A rental firm hires out survey aircraft by the day to crews who map quarries, farms and building sites. Those sites have no runway, and a drone that only hovers covers too little ground on one charge. The firm needs a small electric fixed-wing drone that takes off and lands vertically, flies the survey on its wing under an autopilot, and carries a camera that looks straight down.

Many hands will use each aircraft. It will be landed hard, loaded into cars and rigged in a hurry. Crews must rig it and change its battery without tools. The parts that meet the ground must be replaceable at the depot with hand tools.

The firm already owns two things that the aircraft must take:

- battery packs of 22.2 V and 12 Ah, 190 x 75 x 60 mm, 1.55 kg, with AS150 bullet connectors
- cameras of 260 g, body 62 x 54 x 42 mm, lens 44 mm across, with a 1/4-20 tripod thread to ISO 1222 in the back

| Need | Target or limit |
|---|---|
| Yearly volume | 500 |
| Span, length | 1.8 m, 1.3 m |
| Longest piece when packed | 1.25 m |
| Payload, camera included | 0.8 kg |
| Take-off mass with full payload | 6 kg, the limit of the firm's flight permit |
| Survey speed | 15 m/s |
| Running time on one charge | 1.1 h of cruise, after take-off and landing are paid for |
| Landing | 0.5 m/s descent, no lasting damage |
| Weather | dry |
| Factory cost, without battery and camera | €1,200 |

# The design

**What hover, cruise and landing ask**

At the permit's limit the rotors lift 6 × 9.81 = 59 N. I want at least 1.5 times that for climb and control.

At 15 m/s the dynamic pressure is 138 Pa. A mean chord of 200 mm on 1.8 m gives 0.36 m² and needs a lift coefficient of 1.13 for an expected weight of 56 N (5.7 kg), which is close to stall. I take 262 mm at the root and 226 mm near the tip, about 0.44 m², which needs 0.92.

**Which rotors do two jobs**

| Choice | Taken | Rejected, and why |
|---|---|---|
| Lift and thrust | two tilting front rotors, one fixed tail rotor | four lift rotors and a cruise rotor: about 0.2 kg more, so 5.9 of the 6 kg, with four stopped propellers in the airstream |
| Wing | two halves on sliding tubes | one piece: 1.8 m against 1.25 m |
| Shell | moulded bead foam | laminated carbon: hand work on every shell, against the cost aim |
| Legs | bent aluminium strip | moulded carbon: a mould for one small part |

The front pivots lie 126 mm ahead of the wing root's leading edge and the tail rotor 525 mm behind it. With the balance point at 71 mm, each front rotor carries 35% and the tail 30%.

| At 6 kg | Needed in hover | Full thrust | Torque in hover / rated | Torque at full thrust / peak |
|---|---|---|---|---|
| Front, 12 inch | 20.5 N | 33 N | 0.43 / 0.6 N m | 0.7 / 0.9 N m |
| Tail, 15 inch | 18 N | 34 N | 0.38 / 0.55 N m | 0.73 / 0.9 N m |

The torques come from ideal induced power divided by an assumed 0.65, at 9,500 and 7,500 rpm for full thrust. In level trim the front pair sets the limit: 66 / 0.7 = 94 N, 1.6 times the weight. That is 7% over the 88 N I want, on an assumed 33 N, so front thrust has to be measured on a stand, and the propeller or motor changed if it falls short.

**Tilting a running rotor**

The thrust line crosses the pivot, so the servo lifts only the motor and propeller: 0.014 kg m × 9.81 = 0.14 N m, against 0.9 steady and 2.75 at stall. Tilt runs from −5° to 100°. Hover is at 86.5°, since the wing sits at 3.5°, and the 13.5° beyond it serve yaw. The front rotors turn opposite ways. The tail rotor's 0.38 N m in hover is cancelled by 0.38 / (2 × 20.5 × 0.308) = 0.03 rad, about 1.7° of opposite tilt.

Swinging a spinning propeller at 400°/s gives about 1.7 N m of gyroscopic moment, or 42 N at each pivot 40 mm apart. A flanged 3 x 10 x 4 bearing carries the side away from the servo. The bracket is a U of 3 mm sheet. Two milled housings enclose the servo and clamp the arm, a 14 x 11 carbon tube. The servo is screwed to one housing and clears the other by 0.3 mm, so the clamp closes on the arm.

**Carrying the rotor through a removable wing**

Full thrust acts 210 mm ahead of the main spar: 33 × 0.21 = 6.9 N m of twist. A glass-filled nylon socket passes it from the arm to the main sleeve, which runs as a torque tube to the root rib. The rib turns it into ±87 N on two joiners 80 mm apart.

The main joiner is 16 x 14 mm. A 3 g pull-up at 6 kg puts 88 N × 0.38 m, about 34 N m, on it at the frame, or 200 MPa if it works alone. Full rotor thrust with its twist gives (33 × 258 + 87 × 82) / 166 = 94 MPa. Both are moderate beside the 570 MPa or so that woven carbon takes in compression. Two thumb screws lock each wing, and a plug at the root mates as the wing slides on.

**Boom and tail behind the third rotor**

The boom is a 22 x 20 tube. Tail thrust bends it at the socket's end by 34 × 0.297 = 10 N m, or 30 MPa. The tail propeller's disc ends 715 mm aft and the tail panels start at 723, which keeps the length under 1.3 m. A V-tail needs two panels and two servos where a plain tail needs three surfaces. One thumb screw holds it on the boom.

The surface servos give 0.18 N m steady at the surface. Full dynamic pressure on a whole aileron, 3.1 N at 25 mm, asks 0.08 N m.

**Legs that bend before the frame does**

Each leg is 3 mm strip, 25 mm wide at the top and 13 mm at the foot. At 92 N it gives about 14 mm, so the pair stores 92 × 0.014 = 1.3 J. The legs carry 89% of the aircraft, which brings slightly more at 6 kg and 0.5 m/s: 0.67 J of motion and 0.78 J of further fall, taken at 97 N and 15 mm. Stress at the frame's edge is 97 × 110 / 37.5 = 285 MPa, against about 480 for 7075-T6. The bar behind them sees 128 of its 240 MPa, so the replaceable leg yields first. A carbon rod under the tail rotor is the third leg.

**Pack, current and leads**

The pack lies on a plywood floor from 136 mm ahead of the leading edge to 54 mm behind, which sets the balance. It enters from the front once the nose is pulled off. Foam forks, a padded stop and two straps hold it.

The motors' peak current is 49 + 49 + 38 = 136 A, or 140 A with servos and electronics, within the 150 A connectors. A board under the hatch gives each controller its own 60 A fuse. The servos' supply branches off ahead of these, so a blown motor fuse leaves the controls alive. The front motors' phase leads run inside the arms and hang in a loop at the tilt heads. Tail leads run inside the boom.

**Materials and processes at 500 a year**

| Pieces | Material | Process | What it asks |
|---|---|---|---|
| Pod, wings, tail, surfaces, nose | EPO bead foam | moulded | draft, edges the beads can fill |
| Ribs, hatch, nacelle shells, horns | ASA | injection moulded | 1.5 mm walls on the shells, draft |
| Arm socket, rod holder | PA6-GF30 | injection moulded | draft; slides for the socket's arm seat and screw holes |
| Wing skids | ABS | injection moulded | draft on the blade |
| Frame | 3 mm plywood | laser cut | tabs and slots |
| Brackets, plates | 5052-H32 | laser cut, some bent | one thickness each |
| Legs | 7075-T6 | laser cut, bent | 18 mm inside radius |
| Housings, clamps, yoke | 6061-T6 | milled | few set-ups |
| Spars, boom, arms | carbon tube | bought | play for ±0.1 mm |

Motors, servos, controllers, autopilot, radio, sensors and propellers are bought.

**Building and mending**

Screw the boom clamp to its bulkhead, then glue the plywood frame and its sleeves. Close the pod halves round it and screw on the legs. Slide in the wired boom and fit the radio, regulator and power board through the hatch. Add the tail rotor and tail. Build each wing with its tilt head, closing the nacelle fairing last. Fit the camera from below, then the propellers. Load and plug in the battery, push on the nose, and put in the motors' link, once it is designed, last.

A leg comes off with two M4 screws, and the tail rod, glued in its holder, with four M3. A wing skid comes off with two M3 screws, and their sockets stay in the foam.

**Check against the brief**

| Target | Verdict |
|---|---|
| 500 a year | met: every process suits it |
| 1.8 x 1.3 m | met: 1,796 x 1,278 mm |
| Longest piece 1.25 m | met: pod with boom, 1,120 mm |
| Payload 0.8 kg | open for thrust, 94 N against 88 N on assumed figures, and for mass, as below; missed for anything carried beside the camera, which has no mount: the pod is full at the balance point, so a tray behind the camera has to be worked out for the other 0.54 kg, and the balance checked with it |
| 6 kg | to be confirmed: 3.37 + 1.55 + 0.80 = 5.72 kg on estimate, which leaves 0.28 kg for the payload tray and the motors' link; first mouldings to be weighed |
| 15 m/s | to be tested: stall is near 13 m/s at full payload; if turns come too close to it, the wing needs more chord |
| 1.1 h | missed: 266 Wh less 37 Wh for two minutes of hover at 50 A, at 220 W, is 1.04 h with no reserve; cruise must fall to 229 / 1.1 = 208 W, and lower still for a reserve, so coarser front propellers are to be tried, at some cost in hover, where the rotors must still lift 1.5 times the weight |
| Landing at 0.5 m/s | met by calculation for the two front legs together, at 285 of 480 MPa; the tail rod and one-legged landings to be tested, and the strip widened if a leg stays bent, since one alone could see 470 MPa |
| No tools | met: thumb screws, straps, and a nose that pulls off with about 25 N |
| Fits pack and camera | met: 4 mm over the pack, ISO 1222 screw |
| Ground parts replaceable | met for legs, tail rod and wing skids; a skid glued into the foam couldn't be changed with hand tools, so each is held by two M3 screws in aluminium sockets that are glued into the wing |
| Dry weather | met; cooling air enters freely, so rain grounds it |
| €1,200 | not costed; served by foam shells, sheet legs and stock tube, but a priced parts list is still needed |

Still open:

- The mass rests on foam of 0.045 g/cm³. If mouldings come out too heavy, the wings' lightening bays must grow.
- The leg's bend stretches its skin 7.7%, against a least elongation of 8%. That risks cracks, so the radius must grow, or the strip be bent soft and hardened afterwards.
- The nacelle twists by an estimated 2° at full thrust. This has to be measured, and the main sleeve stiffened if it upsets control.
- Losing one rotor in hover loses the aircraft. The autopilot has yet to be set to stop the other two at once, and crews must start and land it from outside a cleared circle, its radius still to be worked out from the greatest height, speed and wind at which the rotors still carry it.
- The battery plug is the only isolator. It lies between the front propellers, so the motors' supply needs a 150 A anti-spark pull-out link on the pod's back over the power board, clear of all three and away from the satellite receiver's compass, that is pulled before the nose comes off and stays out until it is back on. The split of the board's supply, the sockets' hold against the pull, the leads in the way and the opening in the hatch have to be worked out for it. The model still lacks this link and the payload tray. Both hold up its release, and so do the trial of the front propellers and the circle's radius.

design.py (build123d, millimetres) builds the pieces and their assembly, and ends with product, the parts list, where each made piece names the folder of its shop programs. Its other words: bodies: what moves as one, the first standing still; joins: how the copies of a body hold; joints: a tree, each at 0 in the pose drawn; loops: pins that close a linkage; cables: drawn only; order: each copy with the way it comes from, and how far; show: about six seconds of the product at work; in_place: wound, tied or threaded where it sits; yearly: how many are made in a year; spec: the ratings, loads, sizes and flows of such a product; drives: what moves each axis; tools: tool points with their payload; balances: it walks, flies, swims or balances. Part 1 of 4:

FILE: design.py
"""Tilt tri-rotor mapping aircraft of 1.8 m span. x: toward the port wing; y: aft from the root leading edge; z: up."""

import math
from functools import cache

from build123d import *


DRAFT = 1.5  # moulded faces
LEAN = math.tan(math.radians(DRAFT))
GLUE = 0.1  # bond line
WALL = 1.5  # plastic shells
PLY, SLOT_PLAY = 3, 0.2
EPO = 0.045
SIDES = (1, -1)  # port, starboard
FOOT, HEAD = (Align.CENTER, Align.CENTER, Align.MIN), (Align.CENTER, Align.CENTER, Align.MAX)

# Wing. Its frame has y along the chord and z = 0 on the parting plane.
WING_Z, INCIDENCE = 227, 3.5
ROOT_X, JOINT_X, PANEL_X, TIP_X, HALF_SPAN = 112, 122, 132, 822, 898
CHORD, TIP_CHORD, FLAT_Z = 262, 226, -5
TIP_NOSE, TIP_TAIL = 68, 30  # how far the tip's rounding takes the edges in
WING_TOP = [(0, 0), (0.001, 0.022), (0.04, 0.062), (0.14, 0.097), (0.33, 0.112), (0.58, 0.094), (0.82, 0.05), (0.97, 0.016), (0.9997, 0.009), (1, 0)]  # in chords
WING_BOTTOM = [(0, 0), (0.0005, 0.55), (0.02, 1), (0.06, 1), (0.2, 1), (0.5, 1), (0.68, 1), (0.78, 1), (0.88, 0.65), (0.97, 0.35), (0.9998, 0.28), (1, 0)]  # in chords, and in FLAT_Z
TIP_THICK = 0.8  # of the root's
WING_EDGE = (2, -1.4)  # the thinnest edge that foam fills
SPARS = [(85, 9.5, 16, 410), (165, 7.5, 12, 350)]  # y, z, joiner's diameter, and the outer end of its sleeve
JOINER_L, OUTER_SPAR, SPAR_STOP = 700, (352, 802, 15), (1.5, 6.5)  # the outer spar is glued into the main sleeve: from, to, bore; its plug stops the joiner: flange and length
SLEEVE_X, SLEEVE_MORE, TUBE_PLAY, SLIDE_PLAY = 123, 2, 0.2, 0.2  # a sleeve starts at the joint and is 2 wider than its joiner; play of a carbon tube that slides in a bore, and in foam
COVER_T, COVER_R, WING_SKIN = 3, 2, 6  # foam sheet under the spars and the bays, and the foam over the bays
COVER_PLAN = [(PANEL_X + GLUE, 26), (280, 26), (280, 72), (336, 72), (336, 36), (812, 60), (812, 196), (PANEL_X + GLUE, 196)]
BAYS = [[(PANEL_X - 1, 101.5), (460, 101.5), (460, 191), (360, 191), (360, 150.5), (PANEL_X - 1, 150.5)], [(140, 32), (274, 32), (274, 70.5), (140, 70.5)], [(342, 42), (640, 57), (640, 70.5), (342, 70.5)],
        [(140, 178), (288, 178), (288, 191), (140, 191)], [(520, 98.5), (658, 98.5), (658, 191), (520, 191)], [(666, 98.5), (804, 98.5), (804, 191), (666, 191)]]  # plans of the leads' bay and the lightening bays
LEAD_WINDOW = (297, 109, 12, 18)  # in the cover, over the fairing: x, y and size
AILERON_X, AILERON_HINGE = (290, 735), (212, 4)
AILERON_HINGES, AILERON_HORN = (325, 535, 700), 505
SKID_X, SKID_PLATE = 828, (22, 78, 136, 2)  # the plate under the wing: width, from, to, thickness
SKID_BLADE = [(-6, 80, 134, 3.2), (-54, 114, 130, 2)]  # z, from, to, thickness
SKID_SCREWS, SKID_SOCKET = [(7.5, 107), (-7.5, 107)], (18, 6.5)  # x from the blade's middle, and y; the M3 standoff's length, and its hole in the foam
RIB_PROUD, RIB_WEB = 0.7, 2
PLUG_AT, PLUG_PITCH, PLUG_GAP = (126, 8.5), 47.04, 6.4  # D-sub shell B: its screws' pitch, and the mated flanges' distance
PLUG_FLANGE, PLUG_BODY, PLUG_NOSE, PLUG_FLOAT, PLUG_POLES = (53, 12.5), (41.3, 10.7), (38.4, 7.9), 0.7, 12.3  # the window leaves so much all round; middle of each pole's two contacts
LATCH_Y, LATCH_X, LATCH_T, LATCH_Z, LATCH_LEAD = (48, 184), 118, 3, -4, (1.1, 0.7)  # tongues that the wing's thumb screws hold; lead-in on a tongue, and on the rim that it enters

# Nacelle, in the wing's frame about its own middle plane
ARM_X, ARM_Z, ARM_D, ARM_Y = 308, -19, 14, (-81, 19)
BOSS_ROWS = [(4, 13.8, 27), (20, 17.6, 27), (50, 20.5, 22)]  # foam behind the cap: y, top, half width
CAP_Y, CAP_FRONT, CAP_BACK = (-31, 4), (36, -37, 6, 9), (49, -44, 13.5, 12)  # width, bottom, top, corner
CAP_VENT = (-15, 7, 10)  # y, width, length
FAIRING_ROWS = [(3, 24.5, -44), (35, 24.5, -44), (70, 23, -39), (100, 20, -31), (125, 16, -21), (146, 12, -12)]  # y, half width, bottom
STRAP_W, STRAP_ARC = 26, [(12, 14.2), (50, 22.6), (94, 25.4)]  # its underside
STRAP_PLAN = [(-13, 14), (13, 14), (13, 78), (4, 92), (-4, 92), (-13, 78)]
ARM_KEY, ARM_DOWEL_Y = (3, 4), -74  # the socket's key in the arm's notch (width, length), and the tilt head's dowel
SOCKET_T, SOCKET_D, BEAM_W, BEAM_WEB = 4, 19, 12, 3  # an I-beam from the arm to the main spar, and a web on to the rear one
SOCKET_BEAM = [(-27, -12), (4, 6), (30, 13), (70, 18.5), (85, 18.5), (85, -1.5), (72, -1.5), (40, -10), (21, -12)]
BEAM_POCKET = [(-20, -10.5), (5, 3.7), (30, 10.5), (72, 16.2), (83, 16.2), (83, 1.1), (72, 1.1), (40, -7.5), (21, -8.8), (12, -10.5)]
SOCKET_WEB = [(85, -1.5), (85, 18.5), (100, 18.5), (165, 14), (165, -1.5)]
SOCKET_HOLES = [(107, 8.5, 12), (124, 8, 12), (146, 7, 9)]  # y, z, diameter
FAIRING_SCREWS, FAIRING_BOSS, FAIRING_WELL = [(13, -38.5), (135.5, FLAT_Z)], 7, 6.6  # y and z of the socket's two bosses
PILOT_HOLE, PILOT_DEPTH = 2.3, 9  # for 2.9 tapping screws
ESC, ESC_AT = (24, 48, 11), (62, -26)  # 50 A controller in the fairing: y of its middle, z of its seat
COUPLER, TILT_COUPLER, AILERON_COUPLER = (8, 24, 4), (7, 68), (422, 140)  # mated plugs in the servos' leads, and their x and y

# Tilt head, about its pivot
PIVOT_Y, TILT_RANGE, TILT_SET = -125, (-5, 100), (0, -5)
SERVO, SERVO_NOSE, SERVO_BOSS, SPLINE = (29, 40, 20), 10, 11, 5.9  # 28 kg cm servo, 25-tooth spline
SERVO_SCREWS, SERVO_GAP = [(26, 6), (26, -6)], 0.3  # the servo is screwed to the drive housing alone, so that the clamp closes on the arm
DOWEL, DOWEL_IN = 3, 1.2  # ISO 2338, and how far it stands into a tube's hole
CHEEK_T, HOUSING_R, LEDGE, LEDGE_Y = 2, 13.5, 3, 2
CLAMP_Y, CLAMP_GAP, CLAMP_SCREWS = (40, 58), 0.5, [(y, z) for y in (44.5, 53.5) for z in (10, -10)]
CLAMP_STEP = (48.5, 12)  # the clamp is narrower round its rear screws: from this y, and its half width
CHEEK_X, CLAMP_THREAD, POCKET_R = SERVO[0] / 2 + CHEEK_T, 10, 3.5
IDLER_BOSS = (10, 5.2, 0.6)  # diameter, and the step that touches the bearing's inner ring only
SPLINE_X = (-18.8, -6)
DISC_D, DISC_T, DISC_PCD = 20, 3, 14
BRACKET_IN, BRACKET_T, BRACKET_W, BRACKET_REACH, BRACKET_BEND = 20, 3, 26, 25, 4
BRACKET_SLOTS = (12, 16, 6, 3.4)  # two in each cheek: how far ahead of the pivot, pitch, length and width
IDLER, IDLER_PRESS, LEAD_IN = (3, 10, 4), 0.01, 0.4  # bearing F623
MOTOR_CROSS, MOTOR_BASE = 25, 5  # four M3 in each motor's base
FRONT_MOTOR = (42, 35, 20, 44, 50, 20)  # 3520: bell, stator, stack, bell's top, propeller's seat, seat's diameter
FRONT_SHAFT, FRONT_HUB = (6, 26), (22, 11)  # M6
SPINNER_D, SPINNER_L, SPINNER_THREAD, SPINNER_CROSS = 17, 27, 15, 21
SPINNER_RECESS, WASHER_T = (12, 7), 1.6  # the spinner covers a lock nut, and is jammed against it
SPINNER_ARC = [(SPINNER_D / 2, 4), (6.6, 15), (2.4, SPINNER_L)]
FRONT_BLADE = [(6, 13, 7), (22, 17, 5.5), (40, 26, 4), (60, 30, 3.2), (85, 28, 2.6), (115, 21, 2), (140, 14, 1.4), (152.5, 9, 1)]  # 12 x 8 inch: radius, chord, thickness
FRONT_PITCH, FRONT_SET = 203, (1, -8)

# Pod: y, top, bottom, half width, fullness above and below; then the share of wing root, its reach, top and underside
POD_ROWS = [(-82, 244, 102, 65, 4.6, 3.2, 0, 65, 232, 214), (-60, 246, 102, 65, 4.6, 3.3, 0.3, 72, 234, 216), (-36, 248, 102, 65, 4.4, 3.4, 0.75, 82, 234, 218),
            (-18, 251, 102, 65, 4.2, 3.5, 1, 96, 234, 220), (-6, 252, 101, 65, 4.2, 3.5, 1, 115, 233, 221), (4, 253, 100, 65, 4.2, 3.5, 1, 134, 236, 221),
            (25, 255, 99, 65, 4.2, 3.5, 1, 140, 244.5, 220), (55, 257, 100, 65, 4.2, 3.5, 1, 140, 249, 218), (90, 257, 106, 64, 4.2, 3.5, 1, 140, 248.5, 216),
            (130, 255, 117, 63, 4.2, 3.4, 1, 140, 244, 214), (170, 251, 132, 60, 4, 3.2, 1, 140, 237, 211.5), (210, 246, 147, 53, 3.6, 2.9, 1, 140, 227.5, 210),
            (245, 241, 159, 45, 3.2, 2.6, 1, 138, 218, 209.5), (262, 238, 165, 41, 3, 2.5, 1, 120, 213.5, 209), (271, 236, 167, 38, 2.9, 2.4, 1, 86, 213.5, 208),
            (288, 233, 172, 33, 2.7, 2.3, 1, 50, 214, 206), (320, 227, 180, 25, 2.4, 2.1, 0.6, 29, 213, 202), (350, 222, 185, 19, 2.1, 2, 0, 19, 212, 200), (367, 219, 188, 15, 2, 2, 0, 15, 211, 200)]
POD_FRONT, POD_END = POD_ROWS[0][0], POD_ROWS[-1][0]
FRAME_X = 47  # inner faces of the side plates
POD_ROOM = [(-1, [(-82, 236), (-82, 139), (40, 139), (48, 110), (130, 126), (190, 148), (190, 240), (165, 242), (60, 248), (0, 244)]),  # x, outline
            (36, [(-82, 233), (-82, 140), (41, 140), (49, 116), (130, 130), (189, 155), (189, 237.5), (165, 240.5), (60, 246), (0, 242)]),
            (FRAME_X + PLY + GLUE, [(-82, 227), (-82, 140.5), (42, 140.5), (50, 129), (130, 139), (188.5, 170), (188.5, 236), (165, 239), (60, 244), (0, 239)])]
CONE_ROOM = [(-1, [(180, 238), (180, 149), (290, 180), (290, 224), (228, 227), (222, 236)]), (20, [(180, 237), (180, 155), (280, 186), (280, 221), (227, 226), (221, 234.5)]),
             (38, [(180, 235), (180, 168), (232, 186), (232, 218), (226, 223), (218, 230)])]
STUB_ROOMS = [[(45, [(6, -16), (72, -16), (72, 21), (44, 19.5), (6, 12)]), (105, [(16, 2), (70, 2), (70, 19.5), (44, 17.5), (16, 9)])],  # in the wing's frame
              [(30, [(178, -12), (214, -10), (214, 12), (178, 17)]), (104, [(180, 2), (206, 2), (206, 6), (180, 11)])],
              [(24, [(221, -8), (256, -4), (256, 8), (221, 12)]), (76, [(223, 1), (244, 1), (244, 4), (223, 6)])]]
FLANK_ROOM = [(FRAME_X, [(-64, 156), (58, 156), (58, 208), (-64, 208)]), (57, [(-60, 162), (54, 162), (54, 205), (-60, 205)])]  # behind each side plate
BELLY_ARCH = [(-1, [(-64, 90), (-57, 126), (-47, 133), (24, 133), (31, 125), (34, 90)]), (50, [(-66, 90), (-59, 128), (-48, 135), (25, 135), (32, 126), (36, 90)]),
              (70, [(-72, 90), (-63, 136), (-52, 150), (27, 143), (35, 130), (40, 90)])]  # where the legs are screwed on
BUMPER_ROWS, BUMPER_Z = [(35, 102, 8), (36.5, 92, 14), (41, 86, 20), (49, 88, 24), (60, 102, 22)], 108  # under the belly, ahead of the camera: y, bottom, half width; its widest line
INLET = [(-2, 254), (-34, 243.5), (-41, 256)]  # scoop round the aerial's socket
LENS_Y, LENS_D = 91, 44
HATCH_PLAN, HATCH_DOME = [(-59, 33), (59, 33), (69, 148), (30, 171), (-30, 171), (-69, 148)], 0.8
HATCH_WAY, MAGNET_Y, MAGNET = (52, 148), (42, 158), (8, 3)  # the opening reaches from one side plate to the other
FINGER_SCOOP = [(166, 256), (166, 244), (176, 244), (192, 250), (192, 256)]  # under the hatch's rear edge
WHIP_AT, WHIP_RISE, WHIP_STEM, WHIP_H = (0, -38, 248), 20, 52, 80
SMA, SMA_HOLE, SMA_NUT, JACK_L = (6.35, 5.9, 10), (6.5, 6), (7.9, 1.8), 11  # bulkhead jack, 1/4-36: thread, across its flat, length; its D-hole, its nut, its body
ARCH_T, ARCH_NECK, ARCH_TAB = 2, 12, (-26.5, 9)  # the plate that carries the jack, about the jack's axis; middle and height of its tabs
ARCH = [(ARCH_NECK / 2, 0), (ARCH_NECK / 2, -12), (34, -12), (FRAME_X, -18), (FRAME_X, -33), (37, -33), (37, -20)]  # its port edge
PUCK_Y, PUCK_Z, PUCK, POST_D, POST_Z = 237, 258, (47, 16), 10, 232
PUCK_LEAD = (172.5, 10)  # y and diameter of its hole in the scoop, which passes its plug
NOSE_ROWS = [(-94, 243.5, 102.5, 64.5, 4.5, 3.2), (-125, 242, 103.5, 63.5, 4.2, 3), (-160, 239, 107, 61, 3.8, 2.7), (-195, 232, 114, 55, 3.3, 2.4), (-230, 219, 128, 44, 2.8, 2.1),
             (-255, 204, 144, 30, 2.3, 2), (-271, 189.5, 158.5, 15.5, 2, 2)]
NOSE_WALL, NOSE_Z, NOSE_TIP, PROBE_TIP, PROBE_BACK = 8, 174, -292, -330, -246
NOSE_BACK, NOSE_FRONT = NOSE_ROWS[0][0], NOSE_ROWS[-1][0]
RING_T, RING_WAY = 2, (86, 90, 186)  # opening: width, height, middle
BAND_BACK = POD_FRONT - RING_T - GLUE
EAR_X, EAR_T, EAR_H, EAR_PLAY, EAR_LEAD = 62, 4, 14, 0.2, 1.5
LUG_T, LUG_H, LUG_TIP, LUG_END, NOSE_LATCH = 3.5, 29, 22, -103, (-95, 163)  # a lug narrows from the band to its tip
PLUNGER, CATCH_HOLE = (5, 12, 3, 0.9), 2.5  # thread, length, ball and stroke; the ball's seat in the lug

# Plywood frame and what it carries
FLOOR_Z, FLOOR_Y, TONGUE_W, TONGUE_TIP = 146, (-174, 138), 80, (-140, 44)  # the tongue tapers from this y to this width
BULKHEAD_Y = (-76, 138, 180, 60)  # front faces of the front, middle and rear ones, and of the one behind the battery
BULKHEAD_TABS = [(165, 205), (166, 204), (186, 212), (164, 196)]  # heights of their tabs
BULKHEAD_PLIES = (3, 1, 1, 1)  # the front one is laminated, since it takes the pull on the battery's plugs
FLOOR_TABS, TAB, RING_TAB_Z = (-56, -22.5, 47.5, 100), 14, 186
SIDE_PLATE = [(-82, 141), (130, 141), (188, 171), (188, 235.5), (165, 238.5), (146, 239.5), (136, 247), (104, 251), (66, 251), (53, 243), (0, 238), (-82, 226)]
SIDE_WINDOWS, SIDE_WINDOW = [(-36, 183), (12, 183), (89, 183)], (40, 42)  # y and z; size
LEAD_WAY = (120, 229, 32, 14)  # in each side plate, for the wing's leads: y, z and size
DECK_Z, DECK_Y, DECK_W = 213, (14, 38, 72), 52  # it spans the frame to the second y, and is so wide behind
BOARD, BOARD_R, BOARD_Y, BOARD_T, PILLAR_H = (86, 52), 3, 92, 2, 55
BOARD_HOLES = [(x, y) for x in (38, -38) for y in (-21, 21)]
PILLARS = [(x, BOARD_Y + y) for x, y in BOARD_HOLES]
TERMINALS, TERMINAL, LUG = [(33, -9), (-33, -9)], (9, 5, 7), (10, 1.2, 7, 8, 19)  # plus, minus; diameter, height, hole; ring, its thickness, barrel, from, to
SPRING_WASHER = (11, 5.3, 1.2)  # DIN 6796, pressed flat from 1.55
BOOT, BOOT_WALL, BOOT_SLIT = (15, -3.5, 7), 1.5, 5.6  # over a lug: diameter, from, to; its sleeve is slit below, and snaps over the barrel
BATTERY_LEAD, TIE, TIE_Y, TIE_SLOTS = 6.5, (3.6, 1.2), 30, (3, 5, 9)  # 8 AWG, tied to the deck: the tie's width and thickness; its slots' size and pitch
MOTOR_SOCKETS = {"port": (17, 16.5, 90), "starboard": (-17, 16.5, 90), "tail": (0, 13, 180)}  # place on the board, and turn
XT60, XT60_PITCH, XT60_HOLE = (15.7, 8.1, 8, 16), 7.2, 4.5  # length, width, and the heights of socket and plug
REGULATOR_SOCKET, BOARD_SOCKET = (29.5, 8, 5, 10), (-32, 9)  # XT30: its plus pin, pitch, height; the autopilot's
BATTERY, BATTERY_ROOM = (75, 190, 60), 4  # room over the pack, for its makers' tolerance and its swelling
CUSHION, CUSHION_Z, CUSHION_R, CUSHION_PLAY = (6, 32, 10), (155, 193), 1.5, 0.25  # two foam forks that the pack's rear end slides into: back, length, thickness
CUSHION_MOUTH, BATTERY_PAD = (3.5, 10), (50, 36)  # how much and over what length a fork opens; the sponge under the deck that holds this end down
BATTERY_Y = BULKHEAD_Y[3] - CUSHION[0] - BATTERY[1] / 2
STRAP_Y, BATTERY_STRAP, STRAP_NOTCH = (-96, -117), 16, 2
STOP, STOP_HOLE, STOP_PAD, STOP_STEPS = (15, 3, 30), 9, 2, (3, 10)  # padded angle ahead of the pack: leg, wall, length; so many holes so far apart, for a longer pack or a block behind it
STOP_Y = BATTERY_Y - BATTERY[1] / 2 - STOP_PAD
CAMERA, CAMERA_Y, CAMERA_SCREW_H = (62, 54, 42), 95, 21  # 1/4-20 tripod thread in its back
TRIPOD_D, TRIPOD_DEPTH, TRIPOD_OUT = 6.35, 5.5, 4.5  # ISO 1222: the thread, the socket's least depth, and how far the screw stands out of the cradle
CRADLE_T, CRADLE_BEND, CRADLE_BACK, CRADLE_FLANGE = 2, 2, CAMERA_Y + CAMERA[1] / 2, (36, 30)  # camera and cradle drop out through the belly
CRADLE_PLAN = [(31, 63), (31, 89), (43.5, 89), (43.5, 101), (31, 101), (31, 118), (CRADLE_FLANGE[0] / 2, 118)]  # its port edge
CRADLE_SCREWS = [(side * 39, CAMERA_Y) for side in SIDES]
BLIND_NUT = (10, 0.8, 4, 2.8)  # M3: the flange's diameter and thickness, the barrel's diameter and length
CAMERA_WAY = [(33, 61, 128), (45, 87, 103)]  # in the belly: half width, from, to
CAMERA_SOCKET = (12, 113)  # in its top, so that the lead follows it down through the floor's fork
PILOT, PILOT_Y, PILOT_PAD, PILOT_SOCKETS = (54, 39, 16), 53.5, 3, (62, 10)  # sockets: middle of the two rows, pitch
RADIO, REGULATOR, AIR_SENSOR, AIR_SENSOR_AT = (30, 12, 44), (24, 14, 48), (8, 20, 14), (2, 228)
BULKHEAD_WINDOWS = [(29, 219, 22, 20), (0, 164, 26, 20)]  # x, z and size
BUTTON_AT, BUTTON = (64.4, 92, 176), (12, 10)  # safety button in the port side; its hole passes its plug
PILOT_PLUG, PLUG_GRIP = (8, 5, 3), 0.04
BULLET, BULLET_X, BULLET_Z = (11, 7, 26, 11), 26, 222.5  # AS150: housing, pin, length of each half, and of the pin
BULLET_GROOVE, RETAINER, RETAINER_PITCH = (15, 9), (30, 16, 2), 22  # in each housing's grip: from the joint, and diameter; the forked plate that stands in it, and its screws
BULLET_Y = BULKHEAD_Y[0] - RETAINER[2] / 2 - BULLET_GROOVE[0]  # where the halves meet; the aircraft's stand out of the pod far enough to be held
HOSE_COUPLING = (10, 7, 15, 6)  # between the two, with sizes in the same order

# Legs
LEG_Y, LEG_T, LEG_W, LEG_FOOT_W, LEG_BEND, LEG_TAPER = 12.5, 3, 25, 13, 18, 10  # the taper keeps so far from the bends
BAR_T, LEG_SCREWS, BAR_ARM, BAR_SCREWS = 5, (20, 38), (10, 80), (42, 35)  # an H under the floor: its arms' width and length, and their screws' x and y
LEG_Z = FLOOR_Z - BAR_T - LEG_T / 2
LEG_PATH = [(12, LEG_Z), (64, LEG_Z), (157, 27), (157, 0)]  # middle of the strip

# Boom and tail rotor
BOOM_Z, BOOM_D, BOOM_Y, BOOM_SOCKET = 202, 22, (130, 790), (24, 90)
BOOM_CLAMP = [(-8, 14.5), (-14, 7), (-14, -19), (14, -19), (20, -8), (20, 14.5)]  # about the boom's axis
BOOM_CLAMP_T, CLAMP_PLAY, SLIT, PINCH_X, PINCH_THREAD, CLAMP_FEET = BULKHEAD_Y[1] - BOOM_Y[0], 0.05, 2, 15.5, 7, (10, -14.5)
END_PLUG, SEAT_D = (19.9, 14, 20), 4.4  # in the boom's end: diameter, bore, length; the cone that the tail's thumb screw seats in
LIFT_Y, SADDLE, SADDLE_PITCH, SADDLE_GAP, PLATE_T = 525, (38, 8, 16), (30, 52), 0.4, 3
SADDLE_THREAD, SADDLE_SINK, HOLDER_PITCH, HOLDER_THREAD = 7.8, (6, 3.2), 17, 6
TAIL_MOTOR = (46, 41, 12, 32, 35, 18)  # 4112
TAIL_SHAFT, TAIL_HUB, TAIL_PROP_SCREWS = (4, 4), (20, 5), 12
TAIL_BLADE = [(5, 14, 3), (22, 17, 3), (45, 32, 2.6), (70, 37, 2.3), (105, 33, 2), (145, 24, 1.6), (175, 16, 1.3), (190.5, 9, 1)]  # 15 x 5.5 inch
TAIL_PITCH, TAIL_SET = 140, -34
ROD_Y, ROD_D, ROD_BOSS = 545, 5, (10, 30)
TAIL_ESC, TAIL_ESC_Y = (22, 34, 9), 520

# V-tail. A panel's frame has x along its span and z = 0 on its middle plane.
HUB_ROWS = [(687, 217.5, 186.5, 15.5, 2, 2, 202), (695, 220, 182, 19, 2, 2, 203), (713, 226, 177, 27, 2.2, 2, 207), (740, 230, 175, 35, 2.6, 2, 214), (780, 232, 176, 39, 2.8, 1.8, 217),
            (830, 231, 183, 38, 2.8, 1.7, 219), (880, 228, 198, 36, 2.8, 1.6, 221), (920, 225, 216, 33, 2.8, 1.8, 222)]  # y, top, bottom, half width, fullness, widest line
HUB_ROOM = [(-1, [(714, 185), (761, 184), (761, 216), (714, 216)]), (23, [(724, 197), (759, 196), (759, 215), (724, 215)])]  # x, outline: between the collar and the yoke
HUB_COLLAR = (25, 677, 707)  # bears the hub's nose on the boom: diameter, from, to
TAIL_Z, TAIL_ANGLE, PAD_X, CUFF_X = 198, 38.5, 40, 56
TAIL_FOIL = [(0, 0), (0.0005, 0.3), (0.04, 0.72), (0.16, 1), (0.35, 1.03), (0.62, 0.78), (0.85, 0.42), (0.98, 0.24), (0.9998, 0.21), (1, 0)]
TAIL_EDGE = 1.7  # half of the least trailing edge that foam fills
TAIL_ROWS = [(55, 723, 926, 8.2), (105, 740, 930, 7.7), (153, 759, 934, 7.2), (211, 786, 940, 6.6), (264, 813, 945, 5.8), (300, 835, 948, 5.1), (327, 858, 947, 4.3), (344, 883, 941, 3.2), (351, 905, 928, 2)]  # x, nose, tail, half thickness
RUDDER_X, RUDDER_HINGE, RUDDER_HINGES, RUDDER_HORN = (58, 224), 878, (75, 205), 97
TAIL_RODS = [(777, 5, 28, 138), (858, 3, 22, 268)]  # y, diameter, from, to
FERRULE, FERRULE_GROOVE, SPAR_BUSH = (7, 18), (5.4, 3.2), (8, 20)  # on the front rod: diameter, inner end; its groove's diameter and width; round the rear rod: diameter, length
YOKE_T, YOKE_D, YOKE_ARM, YOKE_REACH, YOKE_SET, YOKE_TOP = 16, 30, (-8, 6), 36, 23, 220  # an arm's lower and upper face
TAIL_SCREW, HUB_VENT, HUB_DOWELS, HUB_DOWEL = (4, 25, 12, 5), (734, 5), [(752, 221), (884, 214)], (3, 16)  # thread, length, head, collar; y and diameter
TAIL_LEAD_Y, TAIL_PLUG, HUB_PLUG = 812, (6, 14, 4, 6), (13.9, 14, 9, 7)  # the panel's plug and the hub's: diameter, length of its socket, diameter and length of its nose
PLUG_KEY, PLUG_RIB = (1, 1.4, 2.4), (2.3, 0.7)  # widths of the key, the keyway and its mouth; the rib that clocks a half in its seat: diameter, and how far its middle stands out
TAIL_RIB_Y = TAIL_LEAD_Y - TAIL_PLUG[0] / 2 - PLUG_RIB[1]
SOCKET_PIN, SOCKET_PIN_AT = (2, 5), (5, 5.8)  # ISO 2338, which clocks the end plug and the hub's socket: from the boom's end, and from its axis
GROMMET = (12, 8, 16, 2)  # hole, bore, rim and lip

# Control linkage, about the hinge line in the horn's plane
SWING, HINGE_GAP, HINGE_PIN = 20, 0.8, (3, 15)
PUSHROD, WIRE, ROD_OFFSET, HORN_R, HORN_T = 60, 1.5, 3.5, 15, 2
PUSHROD_BEND, PUSHROD_END, WIRE_PLAY = 2.25, -3.5, 0.05
WING_SERVO, WING_SERVO_NOSE, WING_SERVO_TOP, WING_SERVO_ARM = (30, 30, 10), 8, -6, 11
WING_SERVO_Z = WING_SERVO_ARM - HORN_R
HORN = [(8, -3), (28, -3), (28, -4.5), (2, -18), (-3, -18), (-3, -12), (8, -9)]
HORN_FOOT = (26, 7, 35, -2, 1.7)  # the flange that is glued to the foam: width, from, to, top, thickness
AILERON_DROOP = math.degrees(math.atan2(AILERON_HINGE[1], CHORD - AILERON_HINGE[0]))

WING = Pos(0, 0, WING_Z) * Rot(-INCIDENCE, 0, 0)
AILERON = Pos(0, *AILERON_HINGE) * Rot(-AILERON_DROOP, 0, 0)  # in the wing's frame
WHIP_WAY = Vector(0, -math.cos(math.radians(WHIP_RISE)), math.sin(math.radians(WHIP_RISE)))
JACK = Plane(Vector(WHIP_AT) - WHIP_WAY * (SMA_NUT[1] + ARCH_T), x_dir=(1, 0, 0), z_dir=WHIP_WAY).location  # on the shoulder of the aerial's jack


def tail_frame(side):
    return Pos(0, 0, TAIL_Z) * Rot(0, -side * TAIL_ANGLE, 0)


def at(frame, x, y, z):
    """A point of a frame, in the frame above it."""
    return (frame * Pos(x, y, z)).position


# ---------------------------------------------------------------- curves and sections


def curve(poles):
    """A cubic spline drawn by its control polygon."""
    spans = len(poles) - 3
    return Edge.make_bspline(poles, [0] * 3 + list(range(spans + 1)) + [spans] * 3, 3)


def shape(plane, points, radius=0):
    """A polygon on a plane, with its corners rounded."""
    face = Face(Wire.make_polygon([plane.from_local_coords(p) for p in points]))
    return face.fillet_2d(radius, face.vertices()) if radius else face


def box_points(u0, u1, v0, v1):
    return [(u0, v0), (u1, v0), (u1, v1), (u0, v1)]


def across(y):
    """The plane across the aircraft at y, with x and z as its axes; it faces forward."""
    return Plane.XZ.offset(-y)


def bar(start, end, d, end_d=None):
    """A round bar between two points, tapered if its ends differ."""
    way = Vector(end) - Vector(start)
    plane = Plane(start, z_dir=way)
    return Solid.make_cone(d / 2, end_d / 2, way.length, plane) if end_d else Solid.make_cylinder(d / 2, way.length, plane)


def faired(rows, count, weights=(1,)):
    """Rows at even steps, on curves that pass through the given ones and never overshoot them."""
    steps = [math.hypot(*(w * (v - u) for w, u, v in zip(weights, a, b))) for a, b in zip(rows, rows[1:])]
    rates = [[(v - u) / h for u, v in zip(a, b)] for a, b, h in zip(rows, rows[1:], steps)]
    slopes = [rates[0], *([2 * p * q / (p + q) if p * q > 0 else 0 for p, q in zip(a, b)] for a, b in zip(rates, rates[1:])), rates[-1]]
    out = []
    for i in range(count):
        s, k = i * sum(steps) / (count - 1), 0
        while k < len(steps) - 1 and s > steps[k]:
            s, k = s - steps[k], k + 1
        t, h = s / steps[k], steps[k]
        out.append([(1 + 2 * t) * (1 - t) ** 2 * a + t * (1 - t) ** 2 * h * p + t * t * (3 - 2 * t) * b + t * t * (t - 1) * h * q for a, b, p, q in zip(rows[k], rows[k + 1], slopes[k], slopes[k + 1])])
    return out


def oval(top, bottom, half, above, below, mid=None, grow=0):
    """Control points (x, z) of half a body section, from the top seam round to the bottom one. above, below: 2 an ellipse, 4 nearly square."""
    mid, half, poles = (top + bottom) / 2 if mid is None else mid, half + grow, []
    for angle in (0, 5, 16, 28, 39, 50, 61, 72, 83, 97, 112, 127, 141, 154, 166, 175, 180):
        s, c = round(math.sin(math.radians(angle)), 12), math.cos(math.radians(angle))
        n, high = (above, top + grow - mid) if c > 0 else (below, bottom - grow - mid)
        r = (s**n + abs(c) ** n) ** (-1 / n)
        poles.append((half * r * s, mid + r * abs(c) * (high - math.copysign(half * r * s * LEAN, high))))
    return poles


def half_section(y, poles):
    side = curve([(x, y, z) for x, z in poles])
    return Face(Wire([side, Edge.make_line(side @ 1, side @ 0)]))


def full_section(y, poles):
    return Face(Wire([curve([(side * x, y, z) for x, z in poles]) for side in SIDES]))


def pod_poles(y, top, bottom, half, above, below, share, reach, upper, under):
    """The pod's section, drawn out into the wing root."""
    poles = oval(top, bottom, half, above, below)
    depth, flare, drop = under - poles[9][1], reach - half, top - upper
    root = [(0.55 * half, top - 0.55 * half * LEAN - 0.1 * drop), (0.9 * half + 0.1 * flare, top - half * LEAN - 0.45 * drop), (half + 0.55 * flare, upper + 0.04 * drop), (reach, upper - 1),
            (reach, under + 0.5), (half + 0.35 * flare, under - 1 - 0.04 * depth), (half + 0.02 * flare, under - 0.3 * depth)]
    poles[2:9] = [(x + share * (u - x), z + share * (v - z)) for (x, z), (u, v) in zip(poles[2:9], root)]
    return poles


def wing_section(x, nose=0, tail=CHORD, thick=1, grow=0):
    chord, belly = tail - nose + 2 * grow, FLAT_Z * min(1, thick / TIP_THICK)
    top = [(x, nose - grow + u * chord, (max(v * thick * CHORD, WING_EDGE[0]) + grow) * (v > 0)) for u, v in WING_TOP]
    bottom = [(x, nose - grow + u * chord, (min(v * belly, WING_EDGE[1]) - grow) * (v > 0)) for u, v in WING_BOTTOM]
    return Face(Wire([curve(top), curve(bottom)]))


def tail_section(x, nose, tail, half, grow=0):
    return Face(Wire([curve([(x, nose - grow + u * (tail - nose + 2 * grow), side * (max(v * half, TAIL_EDGE * (u > 0.5)) + grow) * (v > 0)) for u, v in TAIL_FOIL]) for side in SIDES]))


def twin(part):
    """The starboard piece to a port one."""
    with BuildPart() as other:
        add(part.mirror(Plane.YZ))
    return other.part


# ---------------------------------------------------------------- foam: skins, and the rooms that the moulds' cores leave in them


@cache
def pod_loft():
    with BuildPart() as skin:
        loft([half_section(row[0], pod_poles(*row)) for row in faired(POD_ROWS, 46, (1, 0, 0, 0, 0, 0, 0, 0.7))])
        split(bisect_by=Plane.YZ.offset(ROOT_X), keep=Keep.BOTTOM)
    return skin.part


@cache
def pod_top(x, y):
    """Height of the pod's back."""
    return max(point.Z for point, _ in pod_loft().find_intersection_points(Axis((max(abs(x), 0.01), y, 0), (0, 0, 1))))


def magnet_z(y):
    """Where the hatch's magnet meets the pod's."""
    return round(pod_top(0, y)) - MAGNET[1] - 1


@cache
def pod_skin():
    with BuildPart() as skin:
        add(pod_loft())
        loft([shape(Plane.YZ.offset(x), points, 5) for x, points in BELLY_ARCH], ruled=True, mode=Mode.SUBTRACT)
        loft([half_section(y, oval(BUMPER_Z + 4, bottom, half, 2, 2, BUMPER_Z)) for y, bottom, half in faired(BUMPER_ROWS, 10, (1, 1))])
    return skin.part


@cache
def pod_rooms():
    half, (front, back) = FRAME_X + PLY + GLUE, HATCH_WAY
    inner, outer = FRAME_X - 2, ROOT_X + 2
    with BuildPart() as rooms:
        for room in (POD_ROOM, CONE_ROOM, FLANK_ROOM):
            loft([shape(Plane.YZ.offset(x), points) for x, points in room], ruled=True)
        for room in STUB_ROOMS:
            loft([WING * shape(Plane.YZ.offset(x), points) for x, points in room], ruled=True)
        loft([shape(Plane.YZ.offset(x), box_points(front - more, back + more, 230 - more, 268 + more)) for x, more in ((-1, 1.5), (half, 0))])  # hatch opening
        for scoop in (INLET, FINGER_SCOOP):
            extrude(shape(Plane.YZ.offset(-1), scoop), 14, dir=(1, 0, 0), taper=3)
        loft([WING * shape(Plane.YZ.offset(x), box_points(103 - more, 149 + more, 2 - more, 15 + more), 3) for x, more in ((inner, 2), (outer, 0))])  # way to the wing's plug
        loft([shape(Plane.YZ.offset(x), box_points(LEG_Y - LEG_W / 2 - more, LEG_Y + LEG_W / 2 + more, LEG_Z - 9 - more, LEG_Z + LEG_T / 2 + more)) for x, more in ((-1, 2), (70, 0.3))])
        for y, z, d, _ in SPARS:
            add(bar(at(WING, inner, y, z), at(WING, outer, y, z), d + SLEEVE_MORE + 2.6, d + SLEEVE_MORE + 2 * GLUE))
        add(bar((0, 260, BOOM_Z), (0, POD_END + 2, BOOM_Z), BOOM_D + 2 * GLUE))
        for wide, start, end in CAMERA_WAY:
            loft([shape(Plane.YZ.offset(x), box_points(start - more, end + more, 92 - more, 138 + more)) for x, more in ((-1, wide * LEAN), (wide, 0))])
        add(bar((0, PUCK_Y, POST_Z), (0, PUCK_Y, PUCK_Z), POST_D + 2 * GLUE))
        add(bar((0, PUCK_LEAD[0], 236), (0, PUCK_LEAD[0], 250), PUCK_LEAD[1]))
        for reach, d in (((0, 36), 12.6), ((-16, 0), 5.6), ((-40, -16), 4)):  # aerial, its socket and its lead
            add(bar(*(Vector(WHIP_AT) + WHIP_WAY * r for r in reach), d))
        extrude(JACK * shape(Plane.YZ.offset(-1), box_points(-14, 9, -3.7, ARCH_T + SMA_NUT[1] + 0.7)), ARCH_NECK / 2 + 1.7, dir=(1, 0, 0), taper=DRAFT)  # for the jack's collar, the arch's neck and the nut
        for y in MAGNET_Y:
            add(bar((0, y, magnet_z(y) - MAGNET[1]), (0, y, magnet_z(y)), MAGNET[0] + 2 * GLUE))
            add(bar((0, y, magnet_z(y)), (0, y, magnet_z(y) + 8), MAGNET[0] + 4.2))
    return rooms.part


def drilled(holes):
    """Holes given by their start, way, diameter and depth."""
    return [bar(start, Vector(start) + Vector(way) * depth, d) for start, way, d, depth in holes]


@cache
def pod_moulding():
    with BuildPart() as pod:
        add(pod_skin())
        add(pod_rooms(), mode=Mode.SUBTRACT)
    return pod.part


BUTTON_HOLES = [((BUTTON_AT[0] + 1, *BUTTON_AT[1:]), (-1, 0, 0), BUTTON[0] + 2 * GLUE, 18)]


def make_port_pod_half():
    with BuildPart() as pod:
        add(pod_moulding())
        add(drilled(BUTTON_HOLES), mode=Mode.SUBTRACT)
    return pod.part


def make_starboard_pod_half():
    return twin(pod_moulding())


@cache
def nose_skin():
    with BuildPart() as skin:
        loft([full_section(row[0], oval(*row[1:])) for row in faired(NOSE_ROWS, 16)])
        add(bar((0, NOSE_FRONT, NOSE_Z), (0, NOSE_FRONT - 10, NOSE_Z), 27, 16))  # spigot for the cap
    return skin.part


@cache
def nose_rooms():
    rows = [(NOSE_BACK + 1, *NOSE_ROWS[0][1:]), *NOSE_ROWS[1:-1]]
    _, z = NOSE_LATCH
    with BuildPart() as rooms:
        loft([full_section(row[0], oval(*row[1:], grow=-NOSE_WALL - 3 * (k / 13) ** 2)) for k, row in enumerate(faired(rows, 14))])
        add(bar((0, rows[-1][0] + 2, NOSE_Z), (0, NOSE_FRONT - 12, NOSE_Z), 8.8, 7.2))  # for the probe
        for side in SIDES:
            loft([shape(across(y), box_points(side * x, side * 70, z - high / 2, z + high / 2)) for y, x, high in ((NOSE_BACK + 1, 52, LUG_H + 1.4), (LUG_END - 0.3, 52.3, LUG_TIP + 0.5))])
    return rooms.part


def make_nose_cover():
    with BuildPart() as nose:
        add(nose_skin())
        add(nose_rooms(), mode=Mode.SUBTRACT)
    return nose.part


def wing_station(x):
    """The section of the wing's straight part."""
    t = (x - PANEL_X) / (TIP_X - PANEL_X)
    return wing_section(x, t * (CHORD - TIP_CHORD), CHORD, 1 - t * (1 - TIP_THICK))


@cache
def wing_loft():
    sweep, turns = CHORD - TIP_CHORD, [math.radians(a) for a in range(0, 89, 11)]
    with BuildPart() as skin:
        loft([wing_station(PANEL_X), wing_station(TIP_X)])
        loft([wing_section(TIP_X + (HALF_SPAN - TIP_X) * math.sin(t), sweep + TIP_NOSE * (1 - math.cos(t)), CHORD - TIP_TAIL * (1 - math.cos(t)) ** 1.5, TIP_THICK * (0.11 + 0.89 * math.cos(t) ** 1.4)) for t in turns])
    return skin.part


def flap_gap(span, hinge_y):
    """The cut-out for a control surface, drafted both ways from the parting."""
    with BuildPart() as gap:
        loft([shape(Plane.XY.offset(z), box_points(span[0] - 1 - abs(z) * LEAN, span[1] + 1 + abs(z) * LEAN, hinge_y - HINGE_GAP - abs(z) * LEAN, hinge_y + 90)) for z in (-20, 0, 20)], ruled=True)
    return gap.part


def flap_room(span):
    """What a control surface keeps of the skin, about its hinge line: the nose is bevelled for its swing."""
    bevel = math.tan(math.radians(SWING))
    with BuildPart() as room:
        loft([shape(Plane.XY.offset(z), box_points(span[0] + abs(z) * LEAN, span[1] - abs(z) * LEAN, HINGE_GAP + abs(z) * bevel, 90)) for z in (-20, 0, 20)], ruled=True)
    return room.part


def servo_pocket(x, y, z):
    """For the servo and its arm; x, y, z: the hinge line at the horn."""
    tall, long, thick = WING_SERVO
    back = y - PUSHROD + WING_SERVO_NOSE
    return shape(Plane.XY.offset(z + WING_SERVO_Z + thick / 2), box_points(x + WING_SERVO_TOP - tall - 0.2, x + 3, back - long - 0.2, back + 0.2))


def horn_recess(x):
    """For the horn's flange."""
    wide, front, back, top, _ = HORN_FOOT
    return pocket(box_points(x - wide / 2, x + wide / 2, front, back), top, -12, GLUE)


def hinge_holes(stations, y, z, way):
    return [((x, y - way * 2, z), (0, way, 0), HINGE_PIN[0] + GLUE, HINGE_PIN[1] + 3) for x in stations]


def strap_seat(lift=0):
    """All that lies over the strap's underside."""
    arc = Edge.make_three_point_arc(*[(-STRAP_W, y, z + lift) for y, z in STRAP_ARC])
    corners = [arc @ 1, arc @ 1 + Vector(0, 0, 15), arc @ 0 + Vector(0, 0, 25), arc @ 0]
    return Solid.extrude(Face(Wire([arc, *(Edge.make_line(p, q) for p, q in zip(corners, corners[1:]))])), (2 * STRAP_W, 0, 0))


def boss_section(y, top, half):
    poles = [(half - 0.2, FLAT_Z + 0.5), (half - 0.1, -2), (half, 0), (half - 0.3, 0.3 * top), (half - 2, 0.6 * top), (half - 9, top), (half - 16, top)]
    arch = curve([(ARM_X + x, y, z) for x, z in poles] + [(ARM_X - x, y, z) for x, z in poles[::-1]])
    return Face(Wire([arch, Edge.make_line(arch @ 1, arch @ 0)]))


@cache
def wing_skin():
    with BuildPart() as boss:
        loft([boss_section(*row) for row in [(BOSS_ROWS[0][0] - 1, *BOSS_ROWS[0][1:]), *BOSS_ROWS[1:]]])
        for way in SIDES:
            split(bisect_by=Plane((0, CAP_Y[1], 0), z_dir=(0, 1, -way * LEAN)))
    with BuildPart() as recess:
        extrude(offset(shape(Plane.XY, STRAP_PLAN, 2), 0.3, mode=Mode.PRIVATE), 40, dir=(0, 0, 1))
        add(strap_seat(), mode=Mode.INTERSECT)
    with BuildPart() as skin:
        add(wing_loft())
        add(boss.part)
        add(Pos(ARM_X, 0, 0) * recess.part, mode=Mode.SUBTRACT)
        add(flap_gap(AILERON_X, AILERON_HINGE[0]), mode=Mode.SUBTRACT)
    return skin.part


def groove(y, z, d, start, end, foot=FLAT_Z - 2):
    """A round-topped groove along x, open to the underside."""
    r = d / 2
    s, c = math.sin(math.radians(DRAFT)), math.cos(math.radians(DRAFT))
    top = Edge.make_three_point_arc((start, y - r * c, z + r * s), (start, y, z + r), (start, y + r * c, z + r * s))
    wide = r * c + (z + r * s - foot) * LEAN
    corners = [top @ 1, (start, y + wide, foot), (start, y - wide, foot), top @ 0]
    with BuildPart() as way:
        add(Solid.extrude(Face(Wire([top, *(Edge.make_line(p, q) for p, q in zip(corners, corners[1:]))])), (end - start, 0, 0)))
        split(bisect_by=Plane((end - 1, 0, z + r), z_dir=(-1, 0, -LEAN)))
        split(bisect_by=Plane((start + 1, 0, z + r), z_dir=(1, 0, -LEAN)))
    return way.part


def pocket(plan, top, foot, play=0):
    """A drafted room that is open below; its plan is widened by the play."""
    rim = Wire.make_polygon(plan)
    plans = [(rim.offset_2d(more, Kind.INTERSECTION) if more else rim).moved(Pos(0, 0, z)) for z, more in ((top, play), (foot, play + (top - foot) * LEAN))]
    return Solid.make_loft(plans, ruled=True)


@cache
def wing_rooms():
    foot, ceiling = FLAT_Z - 2, FLAT_Z + COVER_T
    with BuildPart() as bays:
        add([pocket(plan, 30, foot - 1) for plan in BAYS])
        add(Pos(0, 0, -WING_SKIN) * Solid.make_loft([wing_station(x).outer_wire() for x in (PANEL_X - 5, TIP_X)]), mode=Mode.INTERSECT)
    with BuildPart() as rooms:
        add(pocket(COVER_PLAN, ceiling, foot, 0.3))
        add(bays.part)
        for y, z, d, end in SPARS:
            add(groove(y, z, d + SLEEVE_MORE + 2 * GLUE, PANEL_X - 3, end + 1.6))
            add(groove(y, z, d + SLEEVE_MORE + 5.6, ARM_X - 11.5, ARM_X + 11.5))  # for the arm socket's collar
        add(groove(*SPARS[0][:2], SPARS[0][2] + 2 * GLUE, SPARS[0][3] - 5, OUTER_SPAR[1] + 1.6))
        for back, wide in (([(2, 5.2), *SOCKET_BEAM[2:5]], BEAM_W), (SOCKET_WEB[1:4], SOCKET_T)):  # for the arm socket
            with BuildPart(mode=Mode.ADD):
                extrude(shape(Plane.YZ.offset(ARM_X - wide), [(back[0][0], foot), *((y, z + 0.3) for y, z in back), (back[-1][0], foot)]), 2 * wide, dir=(1, 0, 0))
                for side in SIDES:
                    split(bisect_by=Plane((ARM_X + side * (wide / 2 + GLUE), 0, SOCKET_WEB[1][1]), z_dir=(-side, 0, -LEAN)))
        extrude(servo_pocket(AILERON_HORN, *AILERON_HINGE), 13, dir=(0, 0, -1), taper=-DRAFT)
        extrude(shape(Plane.XY.offset(4), box_points(AILERON_HORN - 47, AILERON_HORN - 30, 136, 144)), 10, dir=(0, 0, -1), taper=-DRAFT)  # the servo's lead
    return rooms.part


WING_HOLES = hinge_holes(AILERON_HINGES, *AILERON_HINGE, -1) + [((SKID_X + x, y, FLAT_Z - 1), (0, 0, 1), SKID_SOCKET[1], SKID_SOCKET[0] + 1) for x, y in SKID_SCREWS]


@cache
def make_port_wing():
    with BuildPart() as wing:
        add(wing_skin())
        add(wing_rooms(), mode=Mode.SUBTRACT)
        add(drilled(WING_HOLES), mode=Mode.SUBTRACT)
    return wing.part


def make_starboard_wing():
    return twin(make_port_wing())


def make_wing_cover():
    """Closes the spars' grooves and the bays."""
    x, y, *size = LEAD_WINDOW
    with BuildPart() as cover:
        extrude(shape(Plane.XY, COVER_PLAN, COVER_R), COVER_T, dir=(0, 0, 1))
        with BuildSketch():
            with Locations((x, y)):
                RectangleRounded(*size, 3)
            with Locations((ARM_X, FAIRING_SCREWS[1][0])):
                RectangleRounded(FAIRING_BOSS + 2, FAIRING_BOSS + 2, 3)
            with Locations(servo_pocket(AILERON_HORN, *AILERON_HINGE).center().project_to_plane(Plane.XY)):
                RectangleRounded(WING_SERVO[0] + 11, WING_SERVO[1] + 2, 1)
        extrude(amount=COVER_T, mode=Mode.SUBTRACT)
    return cover.part


@cache
def aileron_skin():
    with BuildPart() as skin:
        add(AILERON.inverse() * wing_loft())
        add(flap_room(AILERON_X), mode=Mode.INTERSECT)
    return skin.part


def aileron_rooms():
    return Rot(AILERON_DROOP, 0, 0) * horn_recess(AILERON_HORN)


AILERON_HOLES = hinge_holes(AILERON_HINGES, 0, 0, 1)


@cache
def make_port_aileron():
    with BuildPart() as aileron:
        add(aileron_skin())
        add(aileron_rooms(), mode=Mode.SUBTRACT)
        add(drilled(AILERON_HOLES), mode=Mode.SUBTRACT)
    return aileron.part


def make_starboard_aileron():
    return twin(make_port_aileron())

@cache
def tail_loft():
    with BuildPart() as skin:
        loft([tail_section(*row) for row in faired(TAIL_ROWS, 24, (1, 1))])
    return skin.part


@cache
def panel_skin():
    with BuildPart() as skin:
        add(tail_loft())
        add(flap_gap((TAIL_ROWS[0][0] - 5, RUDDER_X[1]), RUDDER_HINGE), mode=Mode.SUBTRACT)
        for way in SIDES:
            split(bisect_by=Plane((CUFF_X, 0, 0), z_dir=(1, 0, -way * LEAN)))
    return skin.part


def panel_rooms():
    with BuildPart() as rooms:
        extrude(servo_pocket(RUDDER_HORN, RUDDER_HINGE, 0), 12, dir=(0, 0, -1), taper=-DRAFT)
        extrude(shape(Plane.XY.offset(2), box_points(CUFF_X - 2, CUFF_X + 7, TAIL_LEAD_Y - 3, TAIL_LEAD_Y + 3)), 12, dir=(0, 0, -1), taper=-DRAFT)  # the servo's lead
        for y, d, _, end in TAIL_RODS:
            add(groove(y, 0, d + 2 * GLUE, CUFF_X - 3, end + 1.6, -12))
    return rooms.part


PANEL_HOLES = hinge_holes(RUDDER_HINGES, RUDDER_HINGE, 0, -1)


@cache
def make_port_tail_panel():
    with BuildPart() as panel:
        add(panel_skin())
        add(panel_rooms(), mode=Mode.SUBTRACT)
        add(drilled(PANEL_HOLES), mode=Mode.SUBTRACT)
    return panel.part


def make_starboard_tail_panel():
    return twin(make_port_tail_panel())


@cache
def ruddervator_skin():
    with BuildPart() as skin:
        add(Pos(0, -RUDDER_HINGE, 0) * tail_loft())
        add(flap_room(RUDDER_X), mode=Mode.INTERSECT)
    return skin.part


RUDDER_HOLES = hinge_holes(RUDDER_HINGES, 0, 0, 1)


@cache
def make_port_ruddervator():
    with BuildPart() as rudder:
        add(ruddervator_skin())
        add(horn_recess(RUDDER_HORN), mode=Mode.SUBTRACT)
        add(drilled(RUDDER_HOLES), mode=Mode.SUBTRACT)
    return rudder.part


def make_starboard_ruddervator():
    return twin(make_port_ruddervator())


@cache
def hub_skin():
    with BuildPart() as skin:
        loft([half_section(row[0], oval(*row[1:])) for row in faired(HUB_ROWS, 24, (1, 0, 1, 1))])
        split(bisect_by=Plane(tail_frame(1) * Plane.YZ.offset(PAD_X).location), keep=Keep.BOTTOM)
        for y, way in ((HUB_ROWS[0][0], 1), (HUB_ROWS[-1][0], -1)):
            split(bisect_by=Plane((0, y + way * 0.2, 0), z_dir=(-LEAN, way, 0)))
    return skin.part


@cache
def hub_rooms():
    y, end, (plug, long, *_) = TAIL_RODS[0][0], BOOM_Y[1], HUB_PLUG
    with BuildPart() as rooms:
        add(bar((0, HUB_ROWS[0][0] - 2, BOOM_Z), (0, end + 1, BOOM_Z), BOOM_D + SLIDE_PLAY))
        add(bar((0, HUB_ROWS[0][0] - 2, BOOM_Z), (0, HUB_COLLAR[2] + GLUE, BOOM_Z), HUB_COLLAR[0] + 2 * GLUE))
        for z, d in ((BOOM_Z, plug), (BOOM_Z + plug / 2 + PLUG_RIB[1], PLUG_RIB[0])):  # for the plug and its rib
            add(bar((0, end, z), (0, end + long, z), d + 2 * GLUE))
        loft([shape(Plane.YZ.offset(x), points, 4) for x, points in HUB_ROOM])
        loft([shape(Plane.YZ.offset(x), box_points(y - (half := YOKE_T / 2 + GLUE + (33 - x) * LEAN / 2), y + half, low, high))
              for x, low, high in ((-1, 186.5, 225.6), (7.5, 186.8, 225.3), (15.5, 194.5, 225.1), (17, 200.6, 225), (25.4, 207.2, 224.7), (33, 213.4, 215.6))], ruled=True)  # for the yoke
        extrude(shape(Plane.YZ.offset(-1), box_points(end + long - 1, end + 50, 193, 222), 4), 17, dir=(1, 0, 0), taper=3)  # for the servos' leads
        add(bar((0, y, YOKE_TOP), (0, y, 238), TAIL_SCREW[0] + 2))
        add(bar((0, HUB_VENT[0], BOOM_Z), (0, HUB_VENT[0], 238), HUB_VENT[1]))
        for y, z in HUB_DOWELS:
            add(bar((-1, y, z), (HUB_DOWEL[1] / 2 + 0.5, y, z), HUB_DOWEL[0] + 0.4, HUB_DOWEL[0] + 0.05))
    return rooms.part


def tail_hole(x, y, z, way, d, depth):
    frame = tail_frame(1)
    return at(frame, x, y, z), at(frame, *way) - frame.position, d, depth


HUB_HOLES = [tail_hole(PAD_X, TAIL_RODS[0][0], 0, (-1, 0, 0), FERRULE[0] + SLIDE_PLAY, 8), tail_hole(PAD_X, TAIL_RODS[1][0], 0, (-1, 0, 0), SPAR_BUSH[0] + GLUE, SPAR_BUSH[1]),
             *(tail_hole(PAD_X, y, 0, (-1, 0, 0), d + 2 * GLUE, 28) for y, d in ((TAIL_RIB_Y, PLUG_RIB[0]), (TAIL_LEAD_Y, TAIL_PLUG[0]))), tail_hole(YOKE_SET, TAIL_RODS[0][0], -24, (0, 0, 1), 4, 17)]


@cache
def make_port_hub_half():
    with BuildPart() as hub:
        add(hub_skin())
        add(hub_rooms(), mode=Mode.SUBTRACT)
        add(drilled(HUB_HOLES), mode=Mode.SUBTRACT)
    return hub.part


def make_starboard_hub_half():
    return twin(make_port_hub_half())


# ---------------------------------------------------------------- plastic mouldings


def root_rib(back, way, tongues):
    """A tray of the wing's section: its back is glued to the foam, and its rim meets the other rib's."""
    depth, web, (tip, flare) = abs(JOINT_X - back) - GLUE, Plane.YZ.offset(back + way * RIB_WEB), LATCH_LEAD
    rise, room = depth - RIB_WEB, RIB_PROUD - WALL
    mouth = [(depth + 1, room)] if tongues else [(depth - 2 * flare, room), (depth + 0.2, room + flare)]
    with BuildPart() as rib:
        loft([wing_section(back, grow=RIB_PROUD + 0.15), wing_section(back + way * depth, grow=RIB_PROUD)])
        loft([wing_section(back + way * x, grow=grow) for x, grow in [(RIB_WEB, room - 0.15), *mouth]], ruled=True, mode=Mode.SUBTRACT)
        for y, z, d, _ in SPARS:  # collars
            bore = d + SLEEVE_MORE + GLUE
            add(bar((back + way, y, z), (back + way * (depth - 1), y, z), bore + 4, bore + 3.7))
            add(bar((back - way, y, z), (back + way * depth, y, z), bore, bore + 0.25), mode=Mode.SUBTRACT)
        with BuildSketch(web):  # seats for the plug
            with Locations(PLUG_AT), GridLocations(PLUG_PITCH, 0, 2, 1):
                Circle(3)
        extrude(amount=way * (rise + GLUE - PLUG_GAP / 2 - 1), taper=1)
        with BuildSketch(web):
            with Locations(PLUG_AT):
                RectangleRounded(*(size + 2 * PLUG_FLOAT for size in PLUG_BODY), 2.5)
                with GridLocations(PLUG_PITCH, 0, 2, 1):
                    Circle(1.7 / 2)
        extrude(amount=depth, both=True, mode=Mode.SUBTRACT)
        end = ROOT_X + RIB_WEB + 0.3
        for y in LATCH_Y if tongues else ():
            add(Solid.make_loft([shape(Plane.YZ.offset(x), box_points(y - 7 - more, y + 7 + more, LATCH_Z - more, LATCH_Z + LATCH_T + top)).outer_wire()
                                 for x, more, top in ((back - 1, 0.16, 0.16), (end + 1.3, 0, 0), (end, -tip, -tip / 2))], ruled=True))
            extrude(shape(Plane.YZ.offset(back - depth), box_points(y - 7, y + 7, LATCH_Z - 1, LATCH_Z + 1)), depth - 1, dir=(1, 0, 0), taper=-0.8)
    return rib.part


@cache
def pod_rib_moulding():
    return root_rib(ROOT_X, 1, tongues=False)


@cache
def wing_rib_moulding():
    return root_rib(PANEL_X, -1, tongues=True)


POD_RIB_HOLES = [((LATCH_X, y, FLAT_Z - 2), (0, 0, 1), 3.4, 5) for y in LATCH_Y]
WING_RIB_HOLES = [((LATCH_X, y, FLAT_Z - 1), (0, 0, 1), 4, 7) for y in LATCH_Y]  # for M3 inserts


@cache
def make_port_pod_rib():
    with BuildPart() as rib:
        add(pod_rib_moulding())
        add(drilled(POD_RIB_HOLES), mode=Mode.SUBTRACT)
    return rib.part


def make_starboard_pod_rib():
    return twin(make_port_pod_rib())


@cache
def make_port_wing_rib():
    with BuildPart() as rib:
        add(wing_rib_moulding())
        add(drilled(WING_RIB_HOLES), mode=Mode.SUBTRACT)
    return rib.part


def make_starboard_wing_rib():
    return twin(make_port_wing_rib())


def band_section(y, grow):
    return full_section(y, oval(*POD_ROWS[0][1:6], grow=grow))


@cache
def pod_ring_moulding():
    """The pod's front face. It sits on the side plates' tabs, and its two ears guide the nose and carry the catches."""
    width, height, z = RING_WAY
    with BuildPart() as ring:
        extrude(band_section(POD_FRONT, 0.6), RING_T, dir=(0, -1, 0))
        with BuildSketch(across(POD_FRONT)):
            with Locations((0, z)):
                RectangleRounded(width, height, 4)
            with Locations([(side * (FRAME_X + PLY / 2), RING_TAB_Z) for side in SIDES]):
                Rectangle(PLY + SLOT_PLAY, TAB + SLOT_PLAY)
        extrude(amount=RING_T, mode=Mode.SUBTRACT)
        with BuildSketch(across(POD_FRONT - RING_T)):
            with Locations([(side * (EAR_X - EAR_T / 2), NOSE_LATCH[1]) for side in SIDES]):
                Rectangle(EAR_T, EAR_H)
        extrude(amount=POD_FRONT - RING_T - LUG_END - 2, taper=0.7)
        chamfer([edge for edge in ring.edges().group_by(Axis.Y)[0] if abs(edge.center().X) > EAR_X - EAR_T + 1], EAR_LEAD)
    return ring.part


POD_RING_HOLES = [((side * EAR_X, *NOSE_LATCH), (-side, 0, 0), PLUNGER[0], EAR_T + 1) for side in SIDES]  # M5


def make_pod_ring():
    with BuildPart() as ring:
        add(pod_ring_moulding())
        add(drilled(POD_RING_HOLES), mode=Mode.SUBTRACT)
    return ring.part
